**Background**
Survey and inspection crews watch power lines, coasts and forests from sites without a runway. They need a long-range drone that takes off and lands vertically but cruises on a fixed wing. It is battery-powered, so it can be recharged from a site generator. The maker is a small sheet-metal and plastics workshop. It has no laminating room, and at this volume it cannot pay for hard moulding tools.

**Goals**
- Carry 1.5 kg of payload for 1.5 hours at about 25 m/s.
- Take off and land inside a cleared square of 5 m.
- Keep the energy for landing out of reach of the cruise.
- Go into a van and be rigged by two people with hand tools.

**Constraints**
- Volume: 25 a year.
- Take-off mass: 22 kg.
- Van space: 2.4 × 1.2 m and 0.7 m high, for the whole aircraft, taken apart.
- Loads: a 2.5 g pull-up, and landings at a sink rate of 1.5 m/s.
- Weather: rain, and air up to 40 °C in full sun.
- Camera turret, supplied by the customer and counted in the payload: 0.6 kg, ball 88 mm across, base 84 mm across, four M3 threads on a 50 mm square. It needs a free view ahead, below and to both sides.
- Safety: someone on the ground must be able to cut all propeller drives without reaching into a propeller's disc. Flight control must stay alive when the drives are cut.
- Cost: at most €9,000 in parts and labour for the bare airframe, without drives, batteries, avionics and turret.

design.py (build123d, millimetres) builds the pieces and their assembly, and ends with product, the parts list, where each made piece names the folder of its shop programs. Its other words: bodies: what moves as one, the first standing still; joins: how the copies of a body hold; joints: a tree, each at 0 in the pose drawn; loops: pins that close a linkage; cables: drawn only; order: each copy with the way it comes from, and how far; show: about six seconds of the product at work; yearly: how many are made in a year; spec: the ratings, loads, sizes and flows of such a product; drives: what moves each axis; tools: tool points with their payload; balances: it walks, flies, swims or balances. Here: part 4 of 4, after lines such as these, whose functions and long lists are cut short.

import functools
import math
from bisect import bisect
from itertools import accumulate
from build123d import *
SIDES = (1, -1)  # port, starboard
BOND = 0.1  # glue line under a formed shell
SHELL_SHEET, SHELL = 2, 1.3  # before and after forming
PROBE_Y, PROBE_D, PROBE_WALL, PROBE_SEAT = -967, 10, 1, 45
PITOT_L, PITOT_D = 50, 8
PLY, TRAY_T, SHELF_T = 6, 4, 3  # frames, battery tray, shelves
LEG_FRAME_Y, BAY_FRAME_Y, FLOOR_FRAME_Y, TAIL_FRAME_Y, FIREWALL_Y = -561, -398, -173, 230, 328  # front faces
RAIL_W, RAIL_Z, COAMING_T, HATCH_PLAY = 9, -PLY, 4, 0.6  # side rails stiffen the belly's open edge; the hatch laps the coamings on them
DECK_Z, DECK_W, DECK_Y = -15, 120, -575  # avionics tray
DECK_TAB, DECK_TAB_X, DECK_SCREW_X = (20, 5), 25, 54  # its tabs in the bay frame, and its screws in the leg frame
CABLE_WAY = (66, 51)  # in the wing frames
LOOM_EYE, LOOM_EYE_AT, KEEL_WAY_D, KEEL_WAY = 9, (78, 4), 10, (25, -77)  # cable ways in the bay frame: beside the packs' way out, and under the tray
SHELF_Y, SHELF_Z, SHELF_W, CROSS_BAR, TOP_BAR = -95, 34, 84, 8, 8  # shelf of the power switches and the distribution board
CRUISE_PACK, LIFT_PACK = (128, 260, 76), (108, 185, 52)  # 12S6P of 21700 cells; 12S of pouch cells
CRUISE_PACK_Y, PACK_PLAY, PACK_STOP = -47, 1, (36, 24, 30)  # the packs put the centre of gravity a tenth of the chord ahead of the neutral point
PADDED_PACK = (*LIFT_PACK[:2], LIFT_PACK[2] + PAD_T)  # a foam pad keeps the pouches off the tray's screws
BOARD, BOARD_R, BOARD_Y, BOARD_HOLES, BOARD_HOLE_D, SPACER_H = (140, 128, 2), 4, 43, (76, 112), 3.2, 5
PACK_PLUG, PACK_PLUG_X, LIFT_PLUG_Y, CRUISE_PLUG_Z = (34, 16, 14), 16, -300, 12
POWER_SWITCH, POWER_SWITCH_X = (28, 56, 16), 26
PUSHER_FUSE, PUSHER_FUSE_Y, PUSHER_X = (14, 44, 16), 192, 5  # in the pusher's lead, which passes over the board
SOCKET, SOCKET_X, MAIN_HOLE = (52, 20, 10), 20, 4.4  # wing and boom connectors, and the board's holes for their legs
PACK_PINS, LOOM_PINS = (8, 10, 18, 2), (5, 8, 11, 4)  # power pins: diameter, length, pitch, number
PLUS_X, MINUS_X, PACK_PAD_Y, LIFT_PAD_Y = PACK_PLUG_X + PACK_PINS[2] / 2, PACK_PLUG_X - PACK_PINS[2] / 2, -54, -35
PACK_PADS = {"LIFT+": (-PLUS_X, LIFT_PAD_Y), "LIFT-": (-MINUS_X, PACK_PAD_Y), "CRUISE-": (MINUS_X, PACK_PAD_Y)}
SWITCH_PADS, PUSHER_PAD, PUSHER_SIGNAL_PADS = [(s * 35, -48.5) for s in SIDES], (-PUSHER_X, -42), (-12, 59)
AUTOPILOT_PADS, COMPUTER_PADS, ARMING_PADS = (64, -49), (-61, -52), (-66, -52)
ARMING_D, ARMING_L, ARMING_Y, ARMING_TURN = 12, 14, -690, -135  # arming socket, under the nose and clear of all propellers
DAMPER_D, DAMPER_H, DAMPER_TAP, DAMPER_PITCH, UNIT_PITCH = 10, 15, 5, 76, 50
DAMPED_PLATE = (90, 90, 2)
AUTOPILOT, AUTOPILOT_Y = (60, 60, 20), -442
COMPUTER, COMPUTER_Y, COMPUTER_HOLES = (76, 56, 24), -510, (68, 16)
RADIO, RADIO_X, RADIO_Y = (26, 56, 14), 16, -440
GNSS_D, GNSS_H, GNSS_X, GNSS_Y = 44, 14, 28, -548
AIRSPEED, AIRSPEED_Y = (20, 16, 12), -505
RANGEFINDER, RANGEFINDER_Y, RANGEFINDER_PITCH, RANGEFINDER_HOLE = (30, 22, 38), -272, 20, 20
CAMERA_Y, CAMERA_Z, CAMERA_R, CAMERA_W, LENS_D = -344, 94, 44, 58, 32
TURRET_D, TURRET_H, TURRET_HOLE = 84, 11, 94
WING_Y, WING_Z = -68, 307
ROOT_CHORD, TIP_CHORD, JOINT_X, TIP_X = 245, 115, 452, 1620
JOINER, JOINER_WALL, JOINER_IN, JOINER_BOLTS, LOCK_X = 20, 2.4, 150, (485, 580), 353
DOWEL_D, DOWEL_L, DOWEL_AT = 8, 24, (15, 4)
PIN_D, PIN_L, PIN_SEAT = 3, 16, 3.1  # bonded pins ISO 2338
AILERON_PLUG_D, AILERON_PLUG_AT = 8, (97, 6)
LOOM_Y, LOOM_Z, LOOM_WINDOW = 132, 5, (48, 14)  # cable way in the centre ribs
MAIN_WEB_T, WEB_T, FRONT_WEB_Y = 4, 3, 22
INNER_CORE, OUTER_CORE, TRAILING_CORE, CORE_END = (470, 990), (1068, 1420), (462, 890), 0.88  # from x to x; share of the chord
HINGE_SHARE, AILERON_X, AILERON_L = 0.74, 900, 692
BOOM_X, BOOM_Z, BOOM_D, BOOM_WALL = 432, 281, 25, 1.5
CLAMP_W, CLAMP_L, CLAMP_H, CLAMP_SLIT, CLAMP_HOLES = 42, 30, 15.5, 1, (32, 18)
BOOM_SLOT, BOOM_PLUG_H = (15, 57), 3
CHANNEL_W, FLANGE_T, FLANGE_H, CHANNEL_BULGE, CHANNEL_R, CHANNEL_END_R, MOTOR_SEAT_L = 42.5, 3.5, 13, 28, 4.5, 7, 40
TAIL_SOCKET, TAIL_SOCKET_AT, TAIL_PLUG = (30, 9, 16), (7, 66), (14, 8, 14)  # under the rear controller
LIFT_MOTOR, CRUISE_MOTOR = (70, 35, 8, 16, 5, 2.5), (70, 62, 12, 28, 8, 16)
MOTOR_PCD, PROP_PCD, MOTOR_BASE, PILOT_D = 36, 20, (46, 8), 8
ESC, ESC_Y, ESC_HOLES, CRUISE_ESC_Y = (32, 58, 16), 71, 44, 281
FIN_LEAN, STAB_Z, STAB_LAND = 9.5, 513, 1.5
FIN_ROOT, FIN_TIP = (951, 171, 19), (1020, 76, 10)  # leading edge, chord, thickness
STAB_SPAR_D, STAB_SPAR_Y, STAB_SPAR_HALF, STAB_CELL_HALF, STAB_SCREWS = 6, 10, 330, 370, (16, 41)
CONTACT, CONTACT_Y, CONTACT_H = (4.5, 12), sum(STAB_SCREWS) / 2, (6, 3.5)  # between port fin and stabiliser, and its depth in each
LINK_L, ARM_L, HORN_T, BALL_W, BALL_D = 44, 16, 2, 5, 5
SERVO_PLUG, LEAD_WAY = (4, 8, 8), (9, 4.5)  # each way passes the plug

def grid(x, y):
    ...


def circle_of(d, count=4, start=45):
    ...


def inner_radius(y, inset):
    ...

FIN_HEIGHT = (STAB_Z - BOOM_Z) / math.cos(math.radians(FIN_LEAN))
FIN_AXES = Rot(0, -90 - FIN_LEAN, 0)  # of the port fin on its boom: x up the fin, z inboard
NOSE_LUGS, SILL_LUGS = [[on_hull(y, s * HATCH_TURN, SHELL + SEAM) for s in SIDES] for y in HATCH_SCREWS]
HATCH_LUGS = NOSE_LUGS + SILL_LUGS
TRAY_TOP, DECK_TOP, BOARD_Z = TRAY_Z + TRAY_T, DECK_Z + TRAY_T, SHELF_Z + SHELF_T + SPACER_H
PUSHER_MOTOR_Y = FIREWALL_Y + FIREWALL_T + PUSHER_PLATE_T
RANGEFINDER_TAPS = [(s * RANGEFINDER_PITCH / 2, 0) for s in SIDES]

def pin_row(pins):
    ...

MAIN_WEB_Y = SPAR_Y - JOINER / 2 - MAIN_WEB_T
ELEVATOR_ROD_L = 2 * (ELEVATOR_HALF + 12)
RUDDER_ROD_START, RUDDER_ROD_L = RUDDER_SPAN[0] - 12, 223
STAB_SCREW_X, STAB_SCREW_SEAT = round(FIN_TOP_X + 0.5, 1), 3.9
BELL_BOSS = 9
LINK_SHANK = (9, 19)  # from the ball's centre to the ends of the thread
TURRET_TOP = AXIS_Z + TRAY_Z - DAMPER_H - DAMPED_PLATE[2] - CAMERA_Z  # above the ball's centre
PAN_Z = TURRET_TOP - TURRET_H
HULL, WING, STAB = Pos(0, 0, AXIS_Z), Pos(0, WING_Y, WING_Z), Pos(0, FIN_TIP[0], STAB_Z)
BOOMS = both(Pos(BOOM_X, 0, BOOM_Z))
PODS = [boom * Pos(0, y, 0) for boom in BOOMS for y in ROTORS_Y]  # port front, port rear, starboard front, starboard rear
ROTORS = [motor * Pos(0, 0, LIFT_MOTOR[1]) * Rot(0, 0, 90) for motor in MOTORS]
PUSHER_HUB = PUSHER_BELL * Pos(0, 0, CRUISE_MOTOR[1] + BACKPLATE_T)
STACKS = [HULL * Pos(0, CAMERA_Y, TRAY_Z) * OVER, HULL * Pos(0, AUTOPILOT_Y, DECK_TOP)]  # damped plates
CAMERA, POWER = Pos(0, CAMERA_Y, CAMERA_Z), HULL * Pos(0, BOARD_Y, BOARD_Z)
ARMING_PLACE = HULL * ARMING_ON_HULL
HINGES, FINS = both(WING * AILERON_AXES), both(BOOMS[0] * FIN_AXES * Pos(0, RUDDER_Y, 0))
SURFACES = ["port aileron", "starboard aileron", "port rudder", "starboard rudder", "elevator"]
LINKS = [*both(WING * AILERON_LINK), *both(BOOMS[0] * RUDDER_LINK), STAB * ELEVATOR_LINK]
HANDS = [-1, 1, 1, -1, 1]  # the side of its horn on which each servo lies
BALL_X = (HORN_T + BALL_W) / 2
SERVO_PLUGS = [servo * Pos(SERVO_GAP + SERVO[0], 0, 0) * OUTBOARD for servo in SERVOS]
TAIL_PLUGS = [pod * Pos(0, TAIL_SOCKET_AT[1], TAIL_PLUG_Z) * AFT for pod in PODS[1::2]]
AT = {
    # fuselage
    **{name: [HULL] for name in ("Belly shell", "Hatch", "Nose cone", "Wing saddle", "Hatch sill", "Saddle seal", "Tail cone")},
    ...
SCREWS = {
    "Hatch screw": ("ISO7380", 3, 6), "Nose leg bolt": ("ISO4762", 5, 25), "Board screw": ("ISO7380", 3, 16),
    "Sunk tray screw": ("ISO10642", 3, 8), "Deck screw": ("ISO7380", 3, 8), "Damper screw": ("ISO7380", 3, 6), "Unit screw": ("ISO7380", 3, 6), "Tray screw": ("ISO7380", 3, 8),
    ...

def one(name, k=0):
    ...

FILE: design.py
def every(*names):
    return [one(name, k) for name in names for k in range(len(AT[name]))]


def share(name, k, of):
    """The copies of a piece that belong to the k-th of so many like groups."""
    count = len(AT[name]) // of
    return every(name)[k * count:(k + 1) * count]


def point(place, *at):
    return [round(v, 3) for v in (place * Pos(*at)).position]


def way(place, *along):
    return [round(v, 6) for v in (place * Pos(*along)).position - place.position]


def folder(name):
    return name.lower().replace(" ", "_")


PAINT, SIDE_NAMES = "#c9cbcd paint", ("Port", "Starboard")
ROTOR_NAMES = ["port front rotor", "port rear rotor", "starboard front rotor", "starboard rear rotor"]
ROTOR_SENSES, ROTOR_COPIES = (-1, 1, 1, -1), ["Left-hand rotor-1", "Right-hand rotor-1", "Right-hand rotor-2", "Left-hand rotor-2"]
THROWS = (20, 20, 25, 25, 25)


def sided(*parts):
    return [f"{side} {part}" for part in parts for side in SIDE_NAMES]


MADE = [
    ("ABS", PAINT, ["Belly shell", "Hatch", "Wing saddle", "Centre upper skin", "Centre lower skin", *sided("upper skin", "lower skin")]),
    ("ASA", PAINT, ["Nose cone", "Tail cone", "Spinner", "Front pod top", "Front pod bottom", "Rear pod top", "Rear pod bottom",
                    *sided("winglet", "inner aileron", "outer aileron", "fin", "rudder", "stabiliser", "elevator")]),
    ("ASA", "grey plastic", ["Pack stop", "Hinge block", "Joiner nose", *sided("servo frame")]),
    ("ASA", "black plastic", ["Lead guard", "Tube bush"]),
    ("foam", "white foam", ["Centre core", *sided("inner core", "outer core", "trailing core")]),
    ("plywood", "plywood", ["Bay frame", "Floor frame", "Tail frame", "Front rail", "Main rail", "Front coaming", "Main coaming", "Battery tray", "Avionics tray", "Board shelf", "Centre former", "Front web", "Rear web",
                            "Centre bridge", "Boom bridge"]),
    ("aluminium 6061-T6", "aluminium", ["Hatch sill", "Leg frame", "Leg beam", "Front wing frame", "Rear wing frame", "Firewall", "Pusher plate", "Damped plate", "Backplate", "Centre spar", "Rear spar", "Root rib", "Boom rib",
                                        "Panel root rib", "Joiner", "Joiner nut", "Motor spacer", "Horn"]),
    ("aluminium 6061-T6", "black anodised", ["Boom", "Tail tube", "Boom clamp", "Hub plate"]),
    ("aluminium 6061-T6", PAINT, ["Servo cover"]),
    ("aluminium 6063-T6", "black anodised", ["Heat sink"]),
    ("aluminium 7075-T6", "#a9abad paint", ["Main leg"]),
    ("spring steel", "#a9abad paint", ["Nose leg"]),
    ("aluminium 7075-T6", "aluminium", ["Main spar", "Stabiliser spar", "Probe tube", "Front motor plate", "Rear motor plate"]),
    ("stainless steel 304", "stainless steel", ["Aileron rod", "Elevator rod", "Rudder rod"]),
    ("FR4", "green plastic", ["Power board"]),
]


def bought(name, material, finish, grams, threads=()):
    entry = {"bought": name, "material": material, "finish": finish, "grams": grams}
    return entry | {"threads": list(threads)} if threads else entry


def tapped(d, points, z0, z1):
    return [{"male": False, "d": d, "pitch": {3: 0.5, 4: 0.7}[d], "from": [x, y, z0], "to": [x, y, z1]} for x, y in points]


def motor_parts(prefix, name, size, grams):
    return {f"{prefix} motor base": bought(name, "aluminium", "black anodised", grams[0], tapped(4, circle_of(MOTOR_PCD), 0, MOTOR_BASE[1])),
            f"{prefix} motor stator": bought(name, "copper on silicon steel", "copper", grams[1]),
            f"{prefix} motor bearing": bought(name, "steel", "steel", grams[3]),
            f"{prefix} motor bell": bought(name, "aluminium and steel", "#55585c paint", grams[2], tapped(3, circle_of(PROP_PCD), size[1], size[1] - BELL_BOSS))}


SERVO_NAME, LINK_NAME = "thin wing servo 10 mm, PWM, steel gears 300:1, 8 V 2.3 A, 1.3 N m", "ball link M3, ball bore 2"
DAMPER_THREADS = tapped(3, [(0, 0)], 0, DAMPER_TAP) + tapped(3, [(0, 0)], DAMPER_H, DAMPER_H - DAMPER_TAP)
CAMERA_NAME = "two-axis camera turret 88 mm with direct-drive servo motors and slip ring, 12 V 10 W"
pieces = {name: {"folder": folder(name), "material": material, "finish": finish} for material, finish, names in MADE for name in names}
pieces |= {name: {"bought": f"{kind} {d}x{length}" if kind == "TAPPING" else f"{kind} M{d}x{length}", "finish": "stainless steel"} for name, (kind, d, length) in SCREWS.items()}
pieces |= {
    "Hatch insert": {"bought": "INSERT M3x4"}, "Fin insert": {"bought": "INSERT M3x4"},
    "Nose leg washer": {"bought": "ISO7089 M5"}, "Spar washer": {"bought": "ISO7089 M5"}, "Board nut": {"bought": "ISO10511 M3"},
    "Rib pin": {"bought": f"ISO2338 {PIN_D}x{PIN_L}"}, "Elevator pin": {"bought": f"ISO2338 {PIN_D}x{PIN_L}"},
    "Wing dowel": {"bought": f"ISO2338 {DOWEL_D}x{DOWEL_L}"}, "Pushrod": {"bought": "ROD M3x22"}, "Link nut": {"bought": "ISO4032 M3"}, "Ball nut": {"bought": "ISO4032 M2"},
    "Servo washer": {"bought": "DIN137 M2"},
    "Board spacer": bought("spacer sleeve 6 x 3.2 x 5", "PA6", "white plastic", 0.1),
    "Pack pad": bought("self-adhesive foam pad 108 x 185 x 2", "foam", "black foam", 4),
    "Frame bush": bought("flanged plain bush 10 x 12 x 15, flange 18, plastic", "PA6", "dark grey plastic", 1),
    "Rib bush": bought("flanged rubber bush 7.7 x 12 x 9, flange 16, grips 8 mm", "rubber EPDM", "black rubber", 0.7),
    "Window liner": bought("rubber edge strip, angle 12 x 4 x 125", "rubber EPDM", "black rubber", 3),
    "Saddle seal": bought("self-adhesive foam sealing strip 7 x 5 x 125, closed cells", "foam", "black foam", 1),
    "Sealing disc": bought("self-adhesive sealing disc 16 x 0.2", "PVC", "#c9cbcd plastic", 0.05),
    "Pitot head": bought("pitot-static head 8 mm", "aluminium", "aluminium", 9),
    "Cruise pack": bought("lithium-ion battery pack 12S6P 44.4 V 30 Ah 60 A, with protection board, thermistor and handle", "lithium cells", "#22427a plastic", 5300),
    "Lift pack": bought("lithium-polymer battery pack 12S 44.4 V 8 Ah 35C, with protection board and thermistor", "lithium cells", "#2b2d30 plastic", 2200),
    "Pack plug": bought("keyed plug, 2 poles, 250 A", "PA6", "#d8b020 plastic", 32),
    "Power switch": bought("solid-state power switch 60 V 250 A, potted, conducts both ways, with pre-charge, Hall current sensor and an unswitched tap", "aluminium", "#2b2d30 paint", 65),
    "Pusher fuse": bought("in-line fuse 60 A 58 V in a sealed holder", "PA6", "black plastic", 20),
    **{f"{pack} pack strap": bought(f"hook-and-loop strap 20 x {length}", "fabric", "black fabric", grams) for pack, length, grams in (("Cruise", 500, 14), ("Lift", 400, 11))},
    "Wing socket": bought("keyed blind-mate board socket, 4 power poles 80 A and 8 signal poles 5 A", "PA6", "black plastic", 22),
    "Wing plug": bought("keyed blind-mate plug, floating 1 mm, 4 power poles 80 A and 8 signal poles 5 A", "PA6", "#d8b020 plastic", 38),
    "Boom socket": bought("keyed blind-mate socket, floating 1 mm, 4 power poles 80 A and 8 signal poles 5 A", "PA6", "black plastic", 28),
    "Boom plug": bought("keyed blind-mate plug, 4 power poles 80 A and 8 signal poles 5 A", "PA6", "#d8b020 plastic", 26),
    "Tail socket": bought("keyed latching socket, 6 poles, 5 A", "PA6", "black plastic", 4),
    "Tail plug": bought("keyed latching plug, 6 poles, 5 A", "PA6", "white plastic", 2),
    "Fin contact": bought("spring-pin connector, 3 poles, 3 A", "PA6", "black plastic", 0.6),
    "Stabiliser contact": bought("target for a spring-pin connector, 3 poles, 3 A", "PA6", "black plastic", 0.4),
    "Servo plug": bought("keyed latching plug, 3 poles, 3 A", "PA6", "black plastic", 0.4),
    "Arming socket": bought("panel socket 12 mm, 2 poles, 1 A", "PA6", "black plastic", 4),
    "Arming plug": bought("arming loop plug with lanyard eye, 2 poles, 1 A", "PA6", "red plastic", 2),
    "Aileron socket": bought("keyed round socket 8 mm, 4 poles, 4 A", "PA6", "black plastic", 3),
    "Aileron plug": bought("keyed round plug 8 mm, 4 poles, 4 A", "PA6", "black plastic", 3),
    "Damper": bought("soft rubber buffer mount 10 x 15, two tapped holes M3", "rubber NR", "black rubber", 3, DAMPER_THREADS),
    "Gel damper": bought("silicone gel mount 10 x 15, 0.8 N/mm, two tapped holes M3", "silicone", "blue rubber", 2, DAMPER_THREADS),  # 24 Hz under the autopilot, a third of the rotors' speed
    "Autopilot": bought("autopilot with three inertial units and barometer, 5 V 3 W", "aluminium", "#d9701e paint", 95, tapped(3, grid(UNIT_PITCH, UNIT_PITCH), 0, 6)),
    "Mission computer": bought("mission computer in a finned case, 12 V 10 W", "aluminium", "black anodised", 160, tapped(3, grid(*COMPUTER_HOLES), 0, 6)),
    "Command radio": bought("command radio 868 MHz with aerial and a switched output, 5 V 2 W", "aluminium", "aluminium", 35),
    "Video radio": bought("video radio 2.4 GHz with aerial, 12 V 5 W", "aluminium", "#28509a paint", 45),
    "Satellite receiver": bought("satellite receiver with compass, 5 V 0.5 W", "ABS", "black plastic", 35),
    "Airspeed sensor": bought("differential pressure sensor, 5 V", "ABS", "black plastic", 8),
    "Rangefinder": bought("laser rangefinder 100 m, 5 V 0.6 W", "ABS", "black plastic", 30, tapped(3, RANGEFINDER_TAPS, 0, 6)),
    "Camera base": bought(CAMERA_NAME, "aluminium", PAINT, 170, tapped(3, grid(UNIT_PITCH, UNIT_PITCH), TURRET_TOP, TURRET_TOP - 6)),
    "Camera yoke": bought(CAMERA_NAME, "aluminium", PAINT, 150),
    "Camera ball": bought(CAMERA_NAME, "aluminium", PAINT, 300),
    "Camera window": bought(CAMERA_NAME, "glass", "#08090b paint", 6),  # dark, coated glass
    **motor_parts("Lift", "brushless outrunner motor 6212, 210 KV, 44 V 2.2 kW, with Hall sensor", LIFT_MOTOR, (45, 155, 115, 4)),
    **motor_parts("Cruise", "brushless outrunner motor 6230, 12 mm shaft, 250 KV, 44 V 1.8 kW", CRUISE_MOTOR, (75, 270, 210, 21)),
    "Speed controller": bought("brushless speed controller 12S 80 A, PWM, regenerative, potted", "aluminium", "#2b2d30 paint", 75, tapped(3, [(0, s * ESC_HOLES / 2) for s in SIDES], 0, 6)),
    "Left-hand rotor": bought("carbon propeller 22 x 7.2 inch, left-hand", "carbon fibre", "#85888c paint", 62),
    "Right-hand rotor": bought("carbon propeller 22 x 7.2 inch, right-hand", "carbon fibre", "#85888c paint", 62),
    "Pusher propeller": bought("carbon propeller 14 x 12 inch", "carbon fibre", "#35373a paint", 48),
    "Servo case": bought(SERVO_NAME, "aluminium", "#8c1c1c paint", 24),
    "Servo arm": bought(SERVO_NAME, "aluminium", "aluminium", 2, [{"male": False, "d": 2, "pitch": 0.4, "from": [-HORN_T / 2, 0, -ARM_L], "to": [HORN_T / 2, 0, -ARM_L]}]),
    "Link eye": bought(LINK_NAME, "PA6", "black plastic", 0.5, [{"male": False, "d": 3, "pitch": 0.5, "from": [0, LINK_SHANK[1], 0], "to": [0, LINK_SHANK[0], 0]}]),
    "Link ball": bought(LINK_NAME, "brass", "brass", 0.4),
}

# What moves
SURFACE_COPIES = [*[[f"{side} inner aileron-1", f"{side} outer aileron-1", one("Aileron rod", k)] for k, side in enumerate(SIDE_NAMES)],
                  *[[f"{side} rudder-1", one("Rudder rod", k)] for k, side in enumerate(SIDE_NAMES)], every(*sided("elevator"), "Elevator pin", "Elevator rod")]
bodies, joints, loops, drives = {"airframe": []}, [], [], []


def hinge(name, on, place, at, axis, throw=None):
    joints.append({"name": name, "type": "hinge", "on": on, "moves": name, "at": point(place, *at), "axis": way(place, *axis)} | ({"range": throw} if throw else {}))


for k, name in enumerate(ROTOR_NAMES):
    bodies[name] = [one("Lift motor bell", k), ROTOR_COPIES[k], one("Hub plate", k), *share("Rotor screw", k, 4)]
    hinge(name, "airframe", ROTORS[k], (0, 0, 0), (0, 0, -ROTOR_SENSES[k]))
    drives.append({"joint": name, "by": [one("Lift motor stator", k), one("Lift motor bell", k)], "rated": 1.6, "peak": 3.2, "speed": 6500 * 6})
bodies["pusher"] = [*every("Cruise motor bell", "Backplate", "Pusher propeller", "Pusher screw", "Spinner", "Spinner screw"), one("Hub plate", 4)]
hinge("pusher", "airframe", PUSHER_HUB, (0, 0, 0), (0, 0, -1))
drives.append({"joint": "pusher", "by": ["Cruise motor stator-1", "Cruise motor bell-1"], "rated": 1.3, "peak": 2.5, "speed": 9000 * 6})
for k, (name, link, hand, throw) in enumerate(zip(SURFACES, LINKS, HANDS, THROWS)):
    bodies[name] = [*SURFACE_COPIES[k], one("Horn", k), one("Link ball", 2 * k + 1), one("Link screw", 2 * k + 1), one("Ball nut", 2 * k + 1)]
    bodies[f"{name} servo"] = [one("Servo arm", k), one("Link ball", 2 * k), one("Link screw", 2 * k), one("Ball nut", 2 * k)]
    bodies[f"{name} pushrod"] = [*share("Link eye", k, 5), *share("Link nut", k, 5), one("Pushrod", k)]
    hinge(f"{name} servo", "airframe", link, (0, -LINK_L, 0), (1, 0, 0), [-throw, throw])
    hinge(f"{name} pushrod", f"{name} servo", link, (-hand * BALL_X, -LINK_L, -ARM_L), (1, 0, 0))
    hinge(name, "airframe", link, (0, 0, 0), (1, 0, 0))
    loops.append({"between": [f"{name} pushrod", name], "at": point(link, -hand * BALL_X, 0, -ARM_L), "axis": way(link, 1, 0, 0)})
    drives.append({"joint": f"{name} servo", "by": [one("Servo case", k), one("Servo arm", k)], "rated": 0.6, "peak": 1.3, "speed": 400})
bodies["camera pan"], bodies["camera tilt"] = every("Camera yoke"), every("Camera ball", "Camera window")
hinge("camera pan", "airframe", CAMERA, (0, 0, PAN_Z), (0, 0, 1))
hinge("camera tilt", "camera pan", CAMERA, (0, 0, 0), (1, 0, 0), [-20, 90])
drives += [{"joint": name, "by": every(*by), "rated": 0.1, "peak": 0.2, "speed": 120} for name, by in (("camera pan", ("Camera base", "Camera yoke")), ("camera tilt", ("Camera yoke", "Camera ball")))]

# What holds together; skins, webs and shells are bonded in their forming tools, which serve as jigs, and every screw in a metal thread is set with threadlocker
joins = []


def join(how, copy, *others):
    joins.extend([copy, other, how] for other in others)


join("glue", "Belly shell-1", *every("Nose cone", "Leg frame", "Bay frame", "Floor frame", "Front wing frame", "Rear wing frame", "Tail frame", "Tail cone", "Front rail", "Main rail"))
join("glue", "Wing saddle-1", *every("Front wing frame", "Rear wing frame", "Tail frame", "Tail cone", "Hatch sill", "Saddle seal"))
join("glue", "Leg beam-1", "Bay frame-1")
join("glue", "Arming socket-1", "Nose cone-1")
join("glue", "Battery tray-1", *every("Bay frame", "Floor frame", "Front wing frame", "Rear wing frame", "Tail frame", "Pack stop", "Pusher fuse", "Heat sink"))
for name, frames in (("Front", ("Leg frame", "Bay frame")), ("Main", ("Bay frame", "Floor frame", "Front wing frame"))):
    for k in (0, 1):
        join("glue", one(f"{name} rail", k), one(f"{name} coaming", k), *every(*frames))
join("glue", "Avionics tray-1", *every("Command radio", "Video radio", "Satellite receiver", "Airspeed sensor"))  # on double-sided foam tape
join("glue", "Board shelf-1", *every("Front wing frame", "Rear wing frame", "Power switch"))
join("glue", "Front wing frame-1", *every("Frame bush"), "Window liner-1")
join("glue", "Rear wing frame-1", "Window liner-2")
join("glue", "Pack pad-1", "Lift pack-1")
join("glue", "Probe tube-1", "Nose cone-1", "Pitot head-1")
join("glue", "Tail cone-1", "Firewall-1", "Tail frame-1")
join("solder", "Power board-1", *every("Wing socket"))
join("press", "Arming plug-1", "Arming socket-1")  # this and the other plugs are held by their sprung contacts, and pull out by hand
join("press", "Nose cone-1", *every("Hatch insert"))  # these and the fins' inserts are knurled, and melted in
for k, pack in enumerate(("Cruise pack", "Lift pack")):
    join("press", one("Pack plug", k), one(pack))
    for strap in every(f"{pack} strap"):
        join("tie", strap, one(pack), "Battery tray-1")  # closed by hook and loop
# The seams between upper and lower skins, and between saddle and belly, are filled with the same glue
for name in ("Centre spar", "Rear spar", "Centre upper skin", "Centre lower skin"):
    join("glue", one(name), *every("Root rib", "Centre former", "Centre core", "Boom rib"))
join("glue", "Rear spar-1", *every("Rib pin"))
join("glue", "Centre bridge-1", *every("Root rib", "Wing plug"))
join("glue", "Centre upper skin-1", *every("Sealing disc"))
CORES = ("inner core", "outer core", "trailing core")
for k, side in enumerate(SIDE_NAMES):
    for name in ("upper skin", "lower skin"):
        join("glue", f"{side} {name}-1", *[one(n, k) for n in ("Panel root rib", "Main spar", "Front web", "Rear web")], *[f"{side} {core}-1" for core in CORES], f"{side} winglet-1")
    join("glue", one("Joiner", k), *share("Joiner nut", k, 2), one("Joiner nose", k), one("Main spar", k), one("Panel root rib", k))
    join("glue", f"{side} servo frame-1", one("Main spar", k), one("Rear web", k))
    join("glue", one("Rear web", k), *share("Hinge block", k, 2))
    join("glue", f"{side} inner aileron-1", f"{side} outer aileron-1")
    join("press", one("Wing dowel", k), one("Panel root rib", k))
    join("press", one("Wing plug", k), one("Wing socket", k))
    join("glue", one("Aileron plug", k), one("Panel root rib", k))
    join("press", one("Aileron socket", k), one("Rib bush", 2 * k + 1))
    for bush, rib in zip(share("Rib bush", k, 2), share("Boom rib", k, 2)):
        join("glue", rib, bush, one("Boom bridge", k))
    join("glue", one("Boom socket", k), one("Boom bridge", k))  # this and the wing's plugs are bonded while they are mated
    join("press", one("Boom plug", k), one("Boom socket", k))
    join("glue", one("Lead guard", k), one("Rear motor plate", k))
    join("glue", one("Tail socket", k), one("Speed controller", 2 * k + 1))
    join("press", one("Tail plug", k), one("Tail socket", k))
    join("glue", f"{side} fin-1", one("Tail tube", k))
    join("glue", one("Boom", k), one("Boom plug", k), *share("Tube bush", k, 2)[:2])
    join("glue", one("Tail tube", k), one("Tube bush", 3 * k + 2))
    join("press", f"{side} fin-1", *share("Fin insert", k, 2))
    join("glue", f"{side} stabiliser-1", "Stabiliser spar-1", every("Hinge block")[-1])
    join("glue", f"{side} elevator-1", *every("Elevator pin"))
    for clamp in (3 * k, 3 * k + 1, 3 * k + 2, 6 + 2 * k, 7 + 2 * k):
        join("clamp", one("Boom clamp", clamp), one("Tail tube" if clamp == 3 * k + 2 else "Boom", k))
join("glue", "Port stabiliser-1", "Starboard stabiliser-1", "Stabiliser contact-1")
join("glue", "Port fin-1", "Fin contact-1")
join("glue", "Port elevator-1", "Starboard elevator-1")
for k, surface in enumerate(SURFACE_COPIES):
    join("glue", one("Horn", k), surface[0])
    join("press", one("Servo plug", k), one("Servo case", k))

# Order of assembly
UP, DOWN, FORE, BACK, PORT, STARBOARD = [0, 0, 1], [0, 0, -1], [0, -1, 0], [0, 1, 0], [1, 0, 0], [-1, 0, 0]


def put(what, side=None, travel=60):
    """One step: a copy, a group, a list of them, or all copies of a piece."""
    what = what if isinstance(what, list) else every(what) if what in AT else [what]
    return {"put": what, "from": side, "travel": travel} if side else {"put": what}


def group(name, *steps):
    return {"group": name, "steps": list(steps)}


def motor_copies(prefix, k, of):
    return [copy for part in ("base", "stator", "bearing", "bell") for copy in share(f"{prefix} motor {part}", k, of)]


def linkage_group(k):
    ends = [[one("Link eye", 2 * k + j), one("Link ball", 2 * k + j)] for j in (0, 1)]
    along = way(LINKS[k], 0, 1, 0)
    return group(f"{SURFACES[k]} link", put(ends[0]), put(one("Pushrod", k), along, 12), *[put(nut, along, 18) for nut in share("Link nut", k, 5)], put(ends[1], along, 12))


def servo_group(k):
    return group(f"{SURFACES[k]} servo", put([one("Servo case", k), one("Servo arm", k)]), put(one("Servo plug", k), way(SERVO_PLUGS[k], 0, 0, 1), 10))


def servo_steps(k):
    below, beside = way(LINKS[k], 0, 0, -1), way(LINKS[k], -HANDS[k], 0, 0)
    return [put(f"@{SURFACES[k]} servo", below, 30), put(share("Servo washer", k, 5), below, 20), put(share("Servo screw", k, 5), below, 20), put(one("Servo cover", k), below, 25),
            put(share("Cover screw", k, 5), below, 20), put(f"@{SURFACES[k]} link", below, 15), put(share("Link screw", k, 5), beside, 12), put(share("Ball nut", k, 5), way(LINKS[k], HANDS[k], 0, 0), 6)]


def horn_step(k):
    return put(one("Horn", k), way(LINKS[k], 0, 0, -1), 20)


def stack_group(k, name, dampers, unit_copies):
    face, back = way(STACKS[k], 0, 0, 1), way(STACKS[k], 0, 0, -1)
    return group(name, put(one("Damped plate", k)), put(dampers, back, 15), put(share("Damper screw", k, 2), face, 15), put(unit_copies, face, 20), put(share("Unit screw", k, 2), back, 20))


def side_groups(k):
    side, name, out, inward = SIDE_NAMES[k], SIDE_NAMES[k].lower(), (PORT, STARBOARD)[k], (STARBOARD, PORT)[k]
    behind, along, up_fin = way(HINGES[k], 0, 1, 0), way(HINGES[k], SIDES[k], 0, 0), way(FINS[k], SIDES[k], 0, 0)
    drive = lambda r: [put(motor_copies("Lift", r, 4), DOWN, 30), put(share("Lift motor screw", r, 4), UP, 25), put(one("Speed controller", r), DOWN, 30), put(share("Controller screw", r, 4), UP, 20)]
    clamp = lambda c: one("Boom clamp", c)
    locate = lambda *clamps: put([one("Locating screw", c) for c in clamps], STARBOARD, 15)
    lock_nut, *spar_nuts = share("Joiner nut", k, 2)
    return [
        group(f"{name} spar", put(one("Joiner", k)), put(lock_nut, inward, 70), put(one("Joiner nose", k), inward, 15), *[put(nut, out, 140) for nut in spar_nuts], put(one("Main spar", k), FORE, 20),
              put(share("Spar washer", k, 2), FORE, 15), put(share("Spar bolt", k, 2), FORE, 30), put(one("Panel root rib", k), inward, 180), put(one("Wing dowel", k), inward, 20), put(one("Aileron plug", k), inward, 25)),
        group(f"{name} aileron", put(f"{side} inner aileron-1"), horn_step(k), put(f"{side} outer aileron-1", along, 20), put(share("Hinge block", k, 2), way(HINGES[k], 0, -1, 0), 15), put(one("Aileron rod", k), along, AILERON_L + 10)),
        group(f"{name} panel", put(f"{side} lower skin-1"), put(f"@{name} spar", UP), put([one("Front web", k), one("Rear web", k)], UP),
              put([f"{side} {core}-1" for core in CORES], UP), put(f"{side} servo frame-1", UP), put(f"{side} winglet-1", UP),
              put(f"{side} upper skin-1", UP), put(f"@{name} aileron", behind, 70), *servo_steps(k)),
        group(f"{name} fin", put(f"{side} fin-1"), put(share("Fin insert", k, 2) + every("Fin contact")[k:], UP, 15), put(f"{side} rudder-1", BACK, 70), horn_step(2 + k), put(one("Rudder rod", k), up_fin, RUDDER_ROD_L + 20),
              *servo_steps(2 + k), put(one("Tail tube", k), FORE, 70), put(clamp(3 * k + 2), FORE, 40), locate(3 * k + 2), put(one("Tube bush", 3 * k + 2), FORE, 15)),
        group(f"{ROTOR_NAMES[2 * k]} drive", put(one("Front motor plate", k)), put(one("Motor spacer", k), DOWN, 20), *drive(2 * k)),
        group(f"{ROTOR_NAMES[2 * k + 1]} drive", put(one("Rear motor plate", k)), put(one("Lead guard", k), DOWN, 20), *drive(2 * k + 1), put(one("Tail socket", k), DOWN, 20)),
        group(f"{name} boom", put(one("Boom", k)), put(clamp(6 + 2 * k), FORE, 400), put(clamp(7 + 2 * k), BACK, 420), put(clamp(3 * k), FORE, 40), put(clamp(3 * k + 1), BACK, 40),
              locate(3 * k, 3 * k + 1, 6 + 2 * k, 7 + 2 * k), put(one("Tube bush", 3 * k), FORE, 15), put(one("Tube bush", 3 * k + 1), BACK, 15), put(one("Boom plug", k), UP, 20),
              put(f"@{ROTOR_NAMES[2 * k]} drive", UP), put(f"@{ROTOR_NAMES[2 * k + 1]} drive", UP), put(f"@{name} fin", BACK), put(share("Pod clamp screw", k, 2), DOWN, 40),
              {"put": [one("Tail plug", k)], "path": [[0, TAIL_PLUG[2] / 2 + 1, 0], [0, 0, -30]]},
              put([one("Front pod top", k), one("Rear pod top", k)], UP), put(share("Pod top screw", k, 2), UP, 20),
              put([one("Front pod bottom", k), one("Rear pod bottom", k)], DOWN), put(share("Pod bottom screw", k, 2), DOWN, 50)),
    ]


def rib_steps(k):
    """What is threaded on the centre spar from one end, and the fittings in it."""
    out, inward = (PORT, STARBOARD)[k], (STARBOARD, PORT)[k]
    cores, formers = share("Centre core", k, 2), share("Centre former", k, 2)
    ribs = [one("Root rib", k), *cores[:2], formers[0], *cores[2:4], formers[1], *cores[4:], *share("Boom rib", k, 2)]
    return [*[put(rib, out, JOINT_X) for rib in ribs], put(share("Rib bush", k, 2), inward, 12), put(one("Aileron socket", k), out, 20)]


def frame_step(name):
    """A wing frame slides along the tray, and rises into its slots."""
    return {"put": every(name), "path": [[0, 0, -TRAY_T], [0, 400, 0]]}


order = [
    *[step for k in range(5) for step in (linkage_group(k), servo_group(k))], *side_groups(0), *side_groups(1),
    group("elevator", put("Port elevator"), put("Elevator pin", STARBOARD, 12), put("Starboard elevator", STARBOARD, 12), horn_step(4), put(every("Hinge block")[-1], FORE, 15), put("Elevator rod", STARBOARD, ELEVATOR_ROD_L + 10)),
    group("stabiliser", put("Port stabiliser"), put("Stabiliser contact", DOWN, 10), {"put": ["@elevator"], "path": [[-14, 0, 0], [0, 70, 0]]}, put("Stabiliser spar", STARBOARD, STAB_SPAR_HALF + 10),
          put("Starboard stabiliser", STARBOARD, STAB_SPAR_HALF + 10), *servo_steps(4)),
    group("centre wing", put("Centre spar"), *rib_steps(0), *rib_steps(1), put("Rear spar", PORT, 2 * JOINT_X + 10), put("Rib pin", UP, 25), put("Centre bridge", PORT, JOINT_X + 70),
          put("Boom bridge-1", PORT, 45), put("Boom bridge-2", STARBOARD, 45), put(every("Wing plug", "Boom socket"), DOWN, 40), put("Centre lower skin", DOWN), put("Centre upper skin", UP)),
    stack_group(0, "camera", "Damper", every("Camera base", "Camera yoke", "Camera ball", "Camera window")), stack_group(1, "autopilot", "Gel damper", every("Autopilot")),
    group("avionics", put("Avionics tray"), put("@autopilot", UP), put(every("Tray screw")[:4], DOWN, 20), put("Mission computer", DOWN), put(every("Tray screw")[4:8], UP, 20),
          put(every("Command radio", "Video radio"), DOWN), put(every("Satellite receiver", "Airspeed sensor"), UP)),
    group("lift pack", put("Lift pack"), put("Pack pad", DOWN, 10)),
    group("board", put("Power board"), put("Wing socket", UP, 20)),
    group("tail cone", put("Tail cone"), put("Firewall", BACK, 70)),
    group("keel", put("Battery tray"), frame_step("Front wing frame"), put("Frame bush", FORE, 20), frame_step("Rear wing frame"), put("Tail frame", BACK, 120), put("Bay frame", FORE, 20), put("Floor frame", DOWN, 70),
          put("Pack stop", UP), put("Board shelf", FORE, 230), put("Window liner", FORE, 20), put(every("Power switch", "Pusher fuse"), UP),
          put("Board spacer", UP), put("@board", UP), put("Board screw", UP), put("Board nut", DOWN, 20), put("Heat sink", UP), put(one("Speed controller", 4), UP), put(every("Controller screw")[8:], DOWN, 20),
          put("@camera", DOWN), put("Rangefinder", DOWN), put("Sunk tray screw", UP, 20), put("@tail cone", BACK, 100)),
    group("nose", put("Nose cone"), *[put(one("Hatch insert", k), way(lug, 0, 0, 1), 15) for k, lug in enumerate(NOSE_LUGS)],
          put("Probe tube", FORE), put("Pitot head", FORE, 30), put("Arming socket", way(ARMING_PLACE, 0, 0, 1), 20)),
    group("saddle", put("Wing saddle"), put(every("Hatch sill", "Saddle seal"), DOWN, 110)),
    group("cruise drive", put("Pusher plate"), put(motor_copies("Cruise", 0, 1), BACK, 20), put(every("Cruise motor screw")[:4], FORE, 20)),
    put("Belly shell"), put("@keel", UP, 260), {"put": ["Leg beam-1"], "path": [[0, -PLY - 1, 0], [0, 0, 120]]}, put("Leg frame", UP, 100), put("Nose leg", DOWN, 70), put("Nose leg washer", FORE, 15), put("Nose leg bolt", FORE, 28),
    *[put(name, UP) for name in ("Front rail", "Main rail", "Front coaming", "Main coaming")],
    {"put": ["@avionics"], "path": [[0, -DECK_TAB[1] - 0.5, 0], [0, 0, 120]]}, put("Deck screw", UP, 30), put("@nose", UP, 100), put("@saddle", UP, 120),
    put("@cruise drive", BACK), put(every("Cruise motor screw")[4:], BACK), put("Backplate", BACK, 20), put("Pusher propeller", BACK, 20), put(one("Hub plate", 4), BACK, 20), put("Pusher screw", BACK, 30), put("Spinner", BACK),
    *[put(one("Spinner screw", k), way(place, 0, 0, 1), 15) for k, place in enumerate(AT["Spinner screw"])],
    put("@centre wing", UP), put("Wing bolt", UP), put("Sealing disc", UP, 10),
    put("@port boom", DOWN), put("@starboard boom", DOWN), put("Wing clamp screw", DOWN, 45), put("Main leg", DOWN, 20), put("Leg screw", DOWN, 50),
    put("@stabiliser", UP), put("Stabiliser screw", UP, 20), put("@port panel", PORT, JOINER_IN + 30), put("@starboard panel", STARBOARD, JOINER_IN + 30), put("Lock screw", DOWN, 30),
    {"put": ["Cruise pack-1"], "path": [[0, -182, 0], [0, 0, PACK_STOP[2] + 2], [0, -29, 0], [0, 0, 170]]}, put("@lift pack", UP, 170), put("Pack plug-1", FORE, 20), put("Pack plug-2", UP, 20),
    *[{"put": [strap], "in_place": "tied"} for strap in every("Cruise pack strap", "Lift pack strap")],
    put("Hatch", UP, 120), *[put(one("Hatch screw", k), way(lug, 0, 0, 1), 15) for k, lug in enumerate(HATCH_LUGS)],
    *[put(rotor, DOWN) for rotor in ROTOR_COPIES], put(every("Hub plate")[:4], DOWN, 20), put("Rotor screw", DOWN, 30), put("Arming plug", way(ARMING_PLACE, 0, 0, 1), 20),
]

# The electrics
# 44 V lift rail: the lift pack alone, on 16 mm2 wire through its power switch to the board; 86 A in hover, 232 A for seconds at full lift. Take-off and landing use half
#   of its 8 Ah, and cruise none. Four 80 A fuses feed the four lift controllers (80 A each, 58 A at a motor's peak) on 6 mm2 wire, through the wing's and the booms' plugs.
# 44 V cruise rail: the cruise pack, on 10 mm2 wire through its power switch and a 60 A fuse straight to the pusher's controller; 17 A in cruise, 48 A at the peak. Only its return meets the board.
# Each controller is soldered to its motor's own three leads, cut short, and reads a lift motor's Hall sensor. What it gives back in braking goes into its pack.
# The stop: the arming plug under the nose, pulled by a lanyard, or the command radio's switched output, opens both power switches. The autopilot reads each pack's voltage and current.
# Flight supply: from the taps of both packs, ahead of the switches and the drives' fuses, each through a fuse and a diode. Each regulator has a fuse of its own, and gives 5 A:
#   8 V for the port aileron and rudder (4.6 A at their peak), 8 V for the starboard ones, 8 V for the elevator; 5 V for the autopilot, and from it the command radio,
#   the rangefinder, the satellite receivers and the airspeed sensor.
# 12 V 5 A payload supply, from the cruise pack's tap alone: mission computer, and from it the camera and the video radio.
# The taps are live as soon as a pack is plugged in; an electrolytic on the flight supply and one on the payload supply damp that step.
# Each controller and each servo has its own PWM line from the autopilot; the servos' cores are 0.5 mm2. Cores that run together are drawn as one cable
# Wing, outer panels, booms, fins, stabiliser and servos part at plugs; crimped contacts go into a plug's housing once their lead is threaded.
#   The avionics' own small plugs, and the lacing that holds their looms to the coamings, are not drawn
cables = []


def lead(d, finish, place, *corners):
    """A cable along straight runs, bent at a little over three diameters."""
    corners, through = [(c if isinstance(c, Vector) else (place * Pos(*c)).position) for c in corners], []
    ways = [(b - a).normalized() for a, b in zip(corners, corners[1:])]
    stops = [(corners[0], ways[0])]
    for corner, before, after in zip(corners[1:], ways, ways[1:]):
        cut = 3.02 * d * math.tan(math.radians(before.get_angle(after)) / 2)
        stops += [(corner - before * cut, before), (corner + after * cut, after)]
    for at, along in stops + [(corners[-1], ways[-1])]:
        if not through or (at - Vector(through[-1][1])).dot(along) > 0.5:
            through.append(["airframe", [round(v, 2) for v in at], [round(v, 4) for v in along]])
    cables.append({"d": d, "finish": finish, "through": through})


RED, BLACK, GREY, BLUE = "red rubber", "black rubber", "grey plastic", "blue rubber"
LIFT_D, CRUISE_D, POWER_D, LOOM_D, TAIL_D, SIGNAL_D, PWM_D, HALL_D = 7.5, 6, 4.8, 5, 4.5, 3, 2, 1.5
BOARD_TOP, LOOM = BOARD_Z + BOARD[2], WING_Y + LOOM_Y


def pad(at, d):
    return at[0], BOARD_Y + at[1], BOARD_TOP + d / 2


# packs, switches and pusher
ESC_Z, FUSE_FRONT, CRUISE_ESC_FRONT = TRAY_TOP + ESC[2] / 2, PUSHER_FUSE_Y - PUSHER_FUSE[1] / 2, CRUISE_ESC_Y - ESC[1] / 2
for pack, s, d in (("LIFT", -1, LIFT_D), ("CRUISE", 1, CRUISE_D)):
    z, low, front = BOARD_TOP + d / 2, TRAY_TOP + PADDED_PACK[2] + PACK_PLUG[2] / 2, CRUISE_PACK_Y - (CRUISE_PACK[1] + PACK_PLUG[2]) / 2
    start = lambda x: [(x, LIFT_PLUG_Y + PACK_PLUG[1] / 2, low), (x, -270, low), (x, -215, z)] if pack == "LIFT" else [(x, front, CRUISE_PLUG_Z + PACK_PLUG[1] / 2), (x, front, z)]
    to_fuse = [(PLUS_X, -14, z), (PUSHER_X, 10, z), (PUSHER_X, 148, z), (PUSHER_X, 148, ESC_Z), (PUSHER_X, FUSE_FRONT, ESC_Z)]
    lead(d, BLACK, HULL, *start(s * MINUS_X), pad(PACK_PADS[f"{pack}-"], d))
    lead(d, RED, HULL, *start(s * PLUS_X), (s * PLUS_X, SHELF_Y, z))
    lead(d, RED, HULL, (s * PLUS_X, SHELF_Y + POWER_SWITCH[1], z), *([pad(PACK_PADS["LIFT+"], d)] if pack == "LIFT" else to_fuse))
for x, y in SWITCH_PADS:
    lead(3.5, GREY, HULL, (x, SHELF_Y + POWER_SWITCH[1], BOARD_TOP + 4), (x, BOARD_Y + y - 7, BOARD_TOP + 4), pad((x, y), 3.5))
lead(POWER_D, RED, HULL, (PUSHER_X, FUSE_FRONT + PUSHER_FUSE[1], ESC_Z), (PUSHER_X, CRUISE_ESC_FRONT, ESC_Z))
for at, d, finish in ((PUSHER_PAD, POWER_D, BLACK), (PUSHER_SIGNAL_PADS, PWM_D, GREY)):
    x, _, z = pad(at, d)
    lead(d, finish, HULL, pad(at, d), (x, 210, z), (x, 210, ESC_Z), (x, CRUISE_ESC_FRONT, ESC_Z))
PHASE_XS = (-5, 0, 5)
for x in PHASE_XS:
    back = CRUISE_ESC_Y + ESC[1] / 2
    lead(POWER_D, BLUE, HULL, (x, back, -38.5), (x, back + 10, -38.5), (x, PUSHER_MOTOR_Y - 10, -20), (x, PUSHER_MOTOR_Y, -20))

# wing and booms
ESC_FRONT, ESC_BACK, LANE_Z, DUCT_Z, WAY_Z = ESC_Y - ESC[1] / 2, ESC_Y + ESC[1] / 2, 4.5, 13.4, LOOM_Z - 1.5
servo_end = lambda j, beyond=0: Vector(point(SERVO_PLUGS[j], 0, 0, SERVO_PLUG[2] + beyond))

for k, s in enumerate(SIDES):
    inner, outer, front, rear = s * (SOCKET_X + SOCKET[1] / 2), s * (BOOM_X - SOCKET[1] / 2), PODS[2 * k], PODS[2 * k + 1]
    lanes = [*zip(pin_row(LOOM_PINS), [POWER_D] * 4, (RED, BLACK, BLACK, RED)), (-LOOM_PINS[2], PWM_D, GREY), (0, TAIL_D, GREY), (LOOM_PINS[2], PWM_D, GREY)]
    for y, d, finish in lanes:
        lead(d, finish, WING, (inner, LOOM_Y + y, WAY_Z), (outer, LOOM_Y + y, WAY_Z))
    plug_end = lambda x, run, z: Vector(s * BOOM_X + x, LOOM + run * ((BOOM_SLOT[1] - BOOM_SLOT[0]) / 2 + math.sqrt((BOOM_SLOT[0] / 2 - BOND) ** 2 - x * x)), BOOM_Z + z)
    rise = lambda x, up=0: [plug_end(x, 1, LANE_Z + up), (x, -50.7 - up / 2, LANE_Z + up), (x, -42 - up / 2, DUCT_Z + up)]
    for x, up, d, finish in ((-POWER_D, 0, POWER_D, RED), (0, 0, POWER_D, BLACK), (POWER_D / 2, 2.5, PWM_D, GREY)):
        lead(d, finish, front, plug_end(x, -1, LANE_Z + up), (x, ESC_BACK, LANE_Z + up))
    for x, finish in ((-POWER_D, RED), (0, BLACK)):
        lead(POWER_D, finish, rear, *rise(x), (x, 24, DUCT_Z), (x, 38, DUCT_Z - 0.5), (x, ESC_FRONT, DUCT_Z - 0.5))
    lead(PWM_D, GREY, rear, *rise(POWER_D / 2, 2.5), (POWER_D / 2, 30, DUCT_Z + 2.5), (5, 39, DUCT_Z - 0.5), (5, ESC_FRONT, DUCT_Z - 0.5))
    beside, z = (ESC[0] / 2 + CHANNEL_W / 2) / 2, DUCT_Z - 0.3
    lead(TAIL_D, GREY, rear, *rise(POWER_D), (POWER_D, 28.2, DUCT_Z), (beside, 36.2, z), (beside, 57.8, z), (beside, 57.8, CLAMP_H - ESC[2]))
    for pod in (front, rear):
        for x, d, finish in (*[(x, POWER_D, BLUE) for x in PHASE_XS], (-9.5, HALL_D, GREY)):  # they rise away from the motor's bell
            lead(d, finish, pod, (x, math.sqrt(MOTOR_BASE[0] ** 2 / 4 - x * x), 5.5), (x, 25.5, 5.5), (x, 33, 8), (x, ESC_FRONT, 8))
    plug_y, plug_z = AILERON_PLUG_AT
    lane = LOOM_Y - 21
    lead(SIGNAL_D, GREY, WING, (inner, lane, WAY_Z), (s * 300, lane, WAY_Z), (s * 395, plug_y, plug_z), (s * (JOINT_X - 14), plug_y, plug_z))
    lead(SIGNAL_D, GREY, WING, (s * (JOINT_X + 14), plug_y, plug_z), (s * INNER_CORE[0], plug_y, plug_z), servo_end(k, 16), servo_end(k))
    tail = lambda x: [Vector(point(TAIL_PLUGS[k], x, 0, TAIL_PLUG[2] + run)) for run in (0, 70)]
    lead(SIGNAL_D, GREY, FINS[k], *tail(2.5), (s * 3, -250, 0), (s * 3, -LINK_L, 0), servo_end(2 + k))
    if s > 0:
        y = FIN_TIP[0] + CONTACT_Y
        lead(SIGNAL_D, GREY, BOOMS[0] * FIN_AXES, *tail(-2.5), (7, 790, 4), (7, 1000, 0), (7, 1011, 0), (24, 1011, 0), (36, 1005, 0), (105, 1005, 0), (185, y, 0), (FIN_HEIGHT - STAB_LAND - CONTACT_H[0], y, 0))
        lead(SIGNAL_D, GREY, STAB, (STAB_SCREW_X - CONTACT[0] / 2, CONTACT_Y, 0.2), (STAB_CELL_HALF - 35, CONTACT_Y, 0.2), servo_end(4, 25), servo_end(4))

# avionics: their looms run beside the hatch's opening, clear of the packs' way out
PILOT_Z, UNDER_DECK, PILOT_SIDE = DECK_TOP + DAMPER_H + DAMPED_PLATE[2] + AUTOPILOT[2] / 2, DECK_Z - COMPUTER[2] + 4, AUTOPILOT[0] / 2
PILOT_FRONT, COMPUTER_BACK = AUTOPILOT_Y - AUTOPILOT[1] / 2, COMPUTER_Y + COMPUTER[1] / 2


def along_coaming(s, up, at, d):
    """From the bay frame's eye to a pad of the board; up keeps two leads apart."""
    (x, z), (way_x, way_z) = LOOM_EYE_AT, CABLE_WAY
    run = [(inner_radius(y, SHELL) - RAIL_W - d / 2, y, z + up) for y in (-330, -240, -150)]
    return [(s * a, b, c) for a, b, c in [(x, BAY_FRAME_Y + 12, z + up), *run, (way_x + up, -50, way_z + up), (way_x + up, -17, way_z + up)]] + [pad(at, d)]


lead(LOOM_D, GREY, HULL, (PILOT_SIDE, -420, PILOT_Z), (LOOM_EYE_AT[0], -420, LOOM_EYE_AT[1]), *along_coaming(1, 0, AUTOPILOT_PADS, LOOM_D))
lead(3.5, BLACK, HULL, (-33, COMPUTER_BACK, UNDER_DECK), (-33, -470, UNDER_DECK), (-62, -445, UNDER_DECK), (-LOOM_EYE_AT[0], -410, LOOM_EYE_AT[1] - 1.7), *along_coaming(-1, -1.7, COMPUTER_PADS, 3.5))
lead(SIGNAL_D, RED, HULL, *[Vector(point(ARMING_PLACE, 0, 0, -ARMING_L - run)) for run in (0, 8)], (-56, -590, 2), (-72, -490, 5), (-LOOM_EYE_AT[0], -410, LOOM_EYE_AT[1] + 1.7), *along_coaming(-1, 1.7, ARMING_PADS, SIGNAL_D))
x, z = KEEL_WAY
lead(4, BLACK, HULL, (-x, CAMERA_Y - math.sqrt(TURRET_D ** 2 / 4 - x * x), z), (-x, -408, z), (-x, -462, UNDER_DECK), (-x, COMPUTER_BACK, UNDER_DECK))
lead(SIGNAL_D, GREY, HULL, (RANGEFINDER[0] / 2, RANGEFINDER_Y, z), (50, RANGEFINDER_Y, z), (50, -368, z), (x, -386, z), (x, -408, z), (66, -460, UNDER_DECK), (66, -460, PILOT_Z), (PILOT_SIDE, -460, PILOT_Z))
z = DECK_Z - RADIO[2] / 2
lead(SIGNAL_D, BLACK, HULL, (RADIO_X + RADIO[0] / 2, RADIO_Y, z), (66, RADIO_Y, z), (66, RADIO_Y, PILOT_Z), (PILOT_SIDE, RADIO_Y, PILOT_Z))
lead(SIGNAL_D, BLACK, HULL, (-RADIO_X, RADIO_Y - RADIO[1] / 2, z), (-RADIO_X, COMPUTER_BACK, z))
lead(SIGNAL_D, GREY, HULL, (-COMPUTER[0] / 2, -495, UNDER_DECK), (-66, -495, UNDER_DECK), (-66, -460, PILOT_Z), (-PILOT_SIDE, -460, PILOT_Z))
lead(SIGNAL_D, GREY, HULL, (0, AIRSPEED_Y, DECK_TOP + AIRSPEED[2]), (0, AIRSPEED_Y, PILOT_Z), (0, PILOT_FRONT, PILOT_Z))
for s in SIDES:
    lead(SIGNAL_D, GREY, HULL, (s * 26, GNSS_Y + GNSS_D / 2, -4), (s * 26, -512, -4), (s * 20, -494, PILOT_Z), (s * 20, PILOT_FRONT, PILOT_Z))
    lead(3, "clear silicone", HULL, (s * 1.7, PROBE_Y + PITOT_L + 20, 0), (s * 1.7, -640, 0), (s * 3, -560, -5), (s * 3, AIRSPEED_Y - AIRSPEED[1] / 2, -5))  # pitot and static hoses


def rotors(turns):
    return {name: 360 * turns for name in ROTOR_NAMES}


def controls(roll, pitch, yaw):
    return {"port aileron servo": roll, "starboard aileron servo": -roll, "elevator servo": pitch, "port rudder servo": yaw, "starboard rudder servo": -yaw}


product = {
    "name": "Long-range VTOL fixed-wing drone",
    "yearly": 25,
    "pieces": pieces,
    "bodies": bodies,
    "joins": joins,
    "joints": joints,
    "loops": loops,
    "drives": drives,
    "tools": [{"on": "Camera ball-1", "at": point(CAMERA, 0, 0, 0), "payload_kg": 1.5}],  # the whole payload, of which this turret is 0.6 kg
    "balances": True,  # it flies
    "cables": cables,
    "order": order,
    "show": [
        {"move": rotors(3) | {"camera tilt": 90}, "seconds": 1.5, "steady": True},  # climb
        {"move": rotors(6) | {"pusher": 1080, "camera tilt": 0} | controls(0, -25, 0), "seconds": 1.5, "steady": True},  # transition
        {"move": {"pusher": 2160, "camera pan": 90, "camera tilt": 45} | controls(20, 25, 25), "seconds": 1.2, "steady": True},  # cruise, rotors parked
        {"move": {"pusher": 3240, "camera pan": -90} | controls(-20, -10, -25), "seconds": 1.2, "steady": True},
        {"move": rotors(9) | {"camera pan": 0, "camera tilt": 0} | controls(0, 0, 0), "seconds": 1.5, "steady": True},  # landing
    ],
    "spec": {"grams": 22000, "size": [3500, 2095, 520], "volts": 44.4, "run_hours": 1.5,
             "loads": [*[{"on": one("Lift motor base", k), "newtons": 105, "way": UP} for k in range(4)],  # full thrust
                       {"on": "Cruise motor base-1", "newtons": 60, "way": FORE},
                       *[{"on": one("Main spar", k), "newtons": 200, "way": UP, "at": point(WING, s * 980, MAIN_WEB_Y + MAIN_WEB_T / 2, 0)} for k, s in enumerate(SIDES)],  # lift at 2.5 g
                       {"on": "Stabiliser spar-1", "newtons": 40, "way": DOWN},  # full elevator at 30 m/s
                       *[{"on": one("Main leg", k), "newtons": 490, "way": UP, "at": [s * BOOM_X, 310, 0]} for k, s in enumerate(SIDES)],  # this and the next: a landing at 1.5 m/s
                       {"on": "Nose leg-1", "newtons": 1160, "way": UP, "at": [0, -460, 0]}]},
}
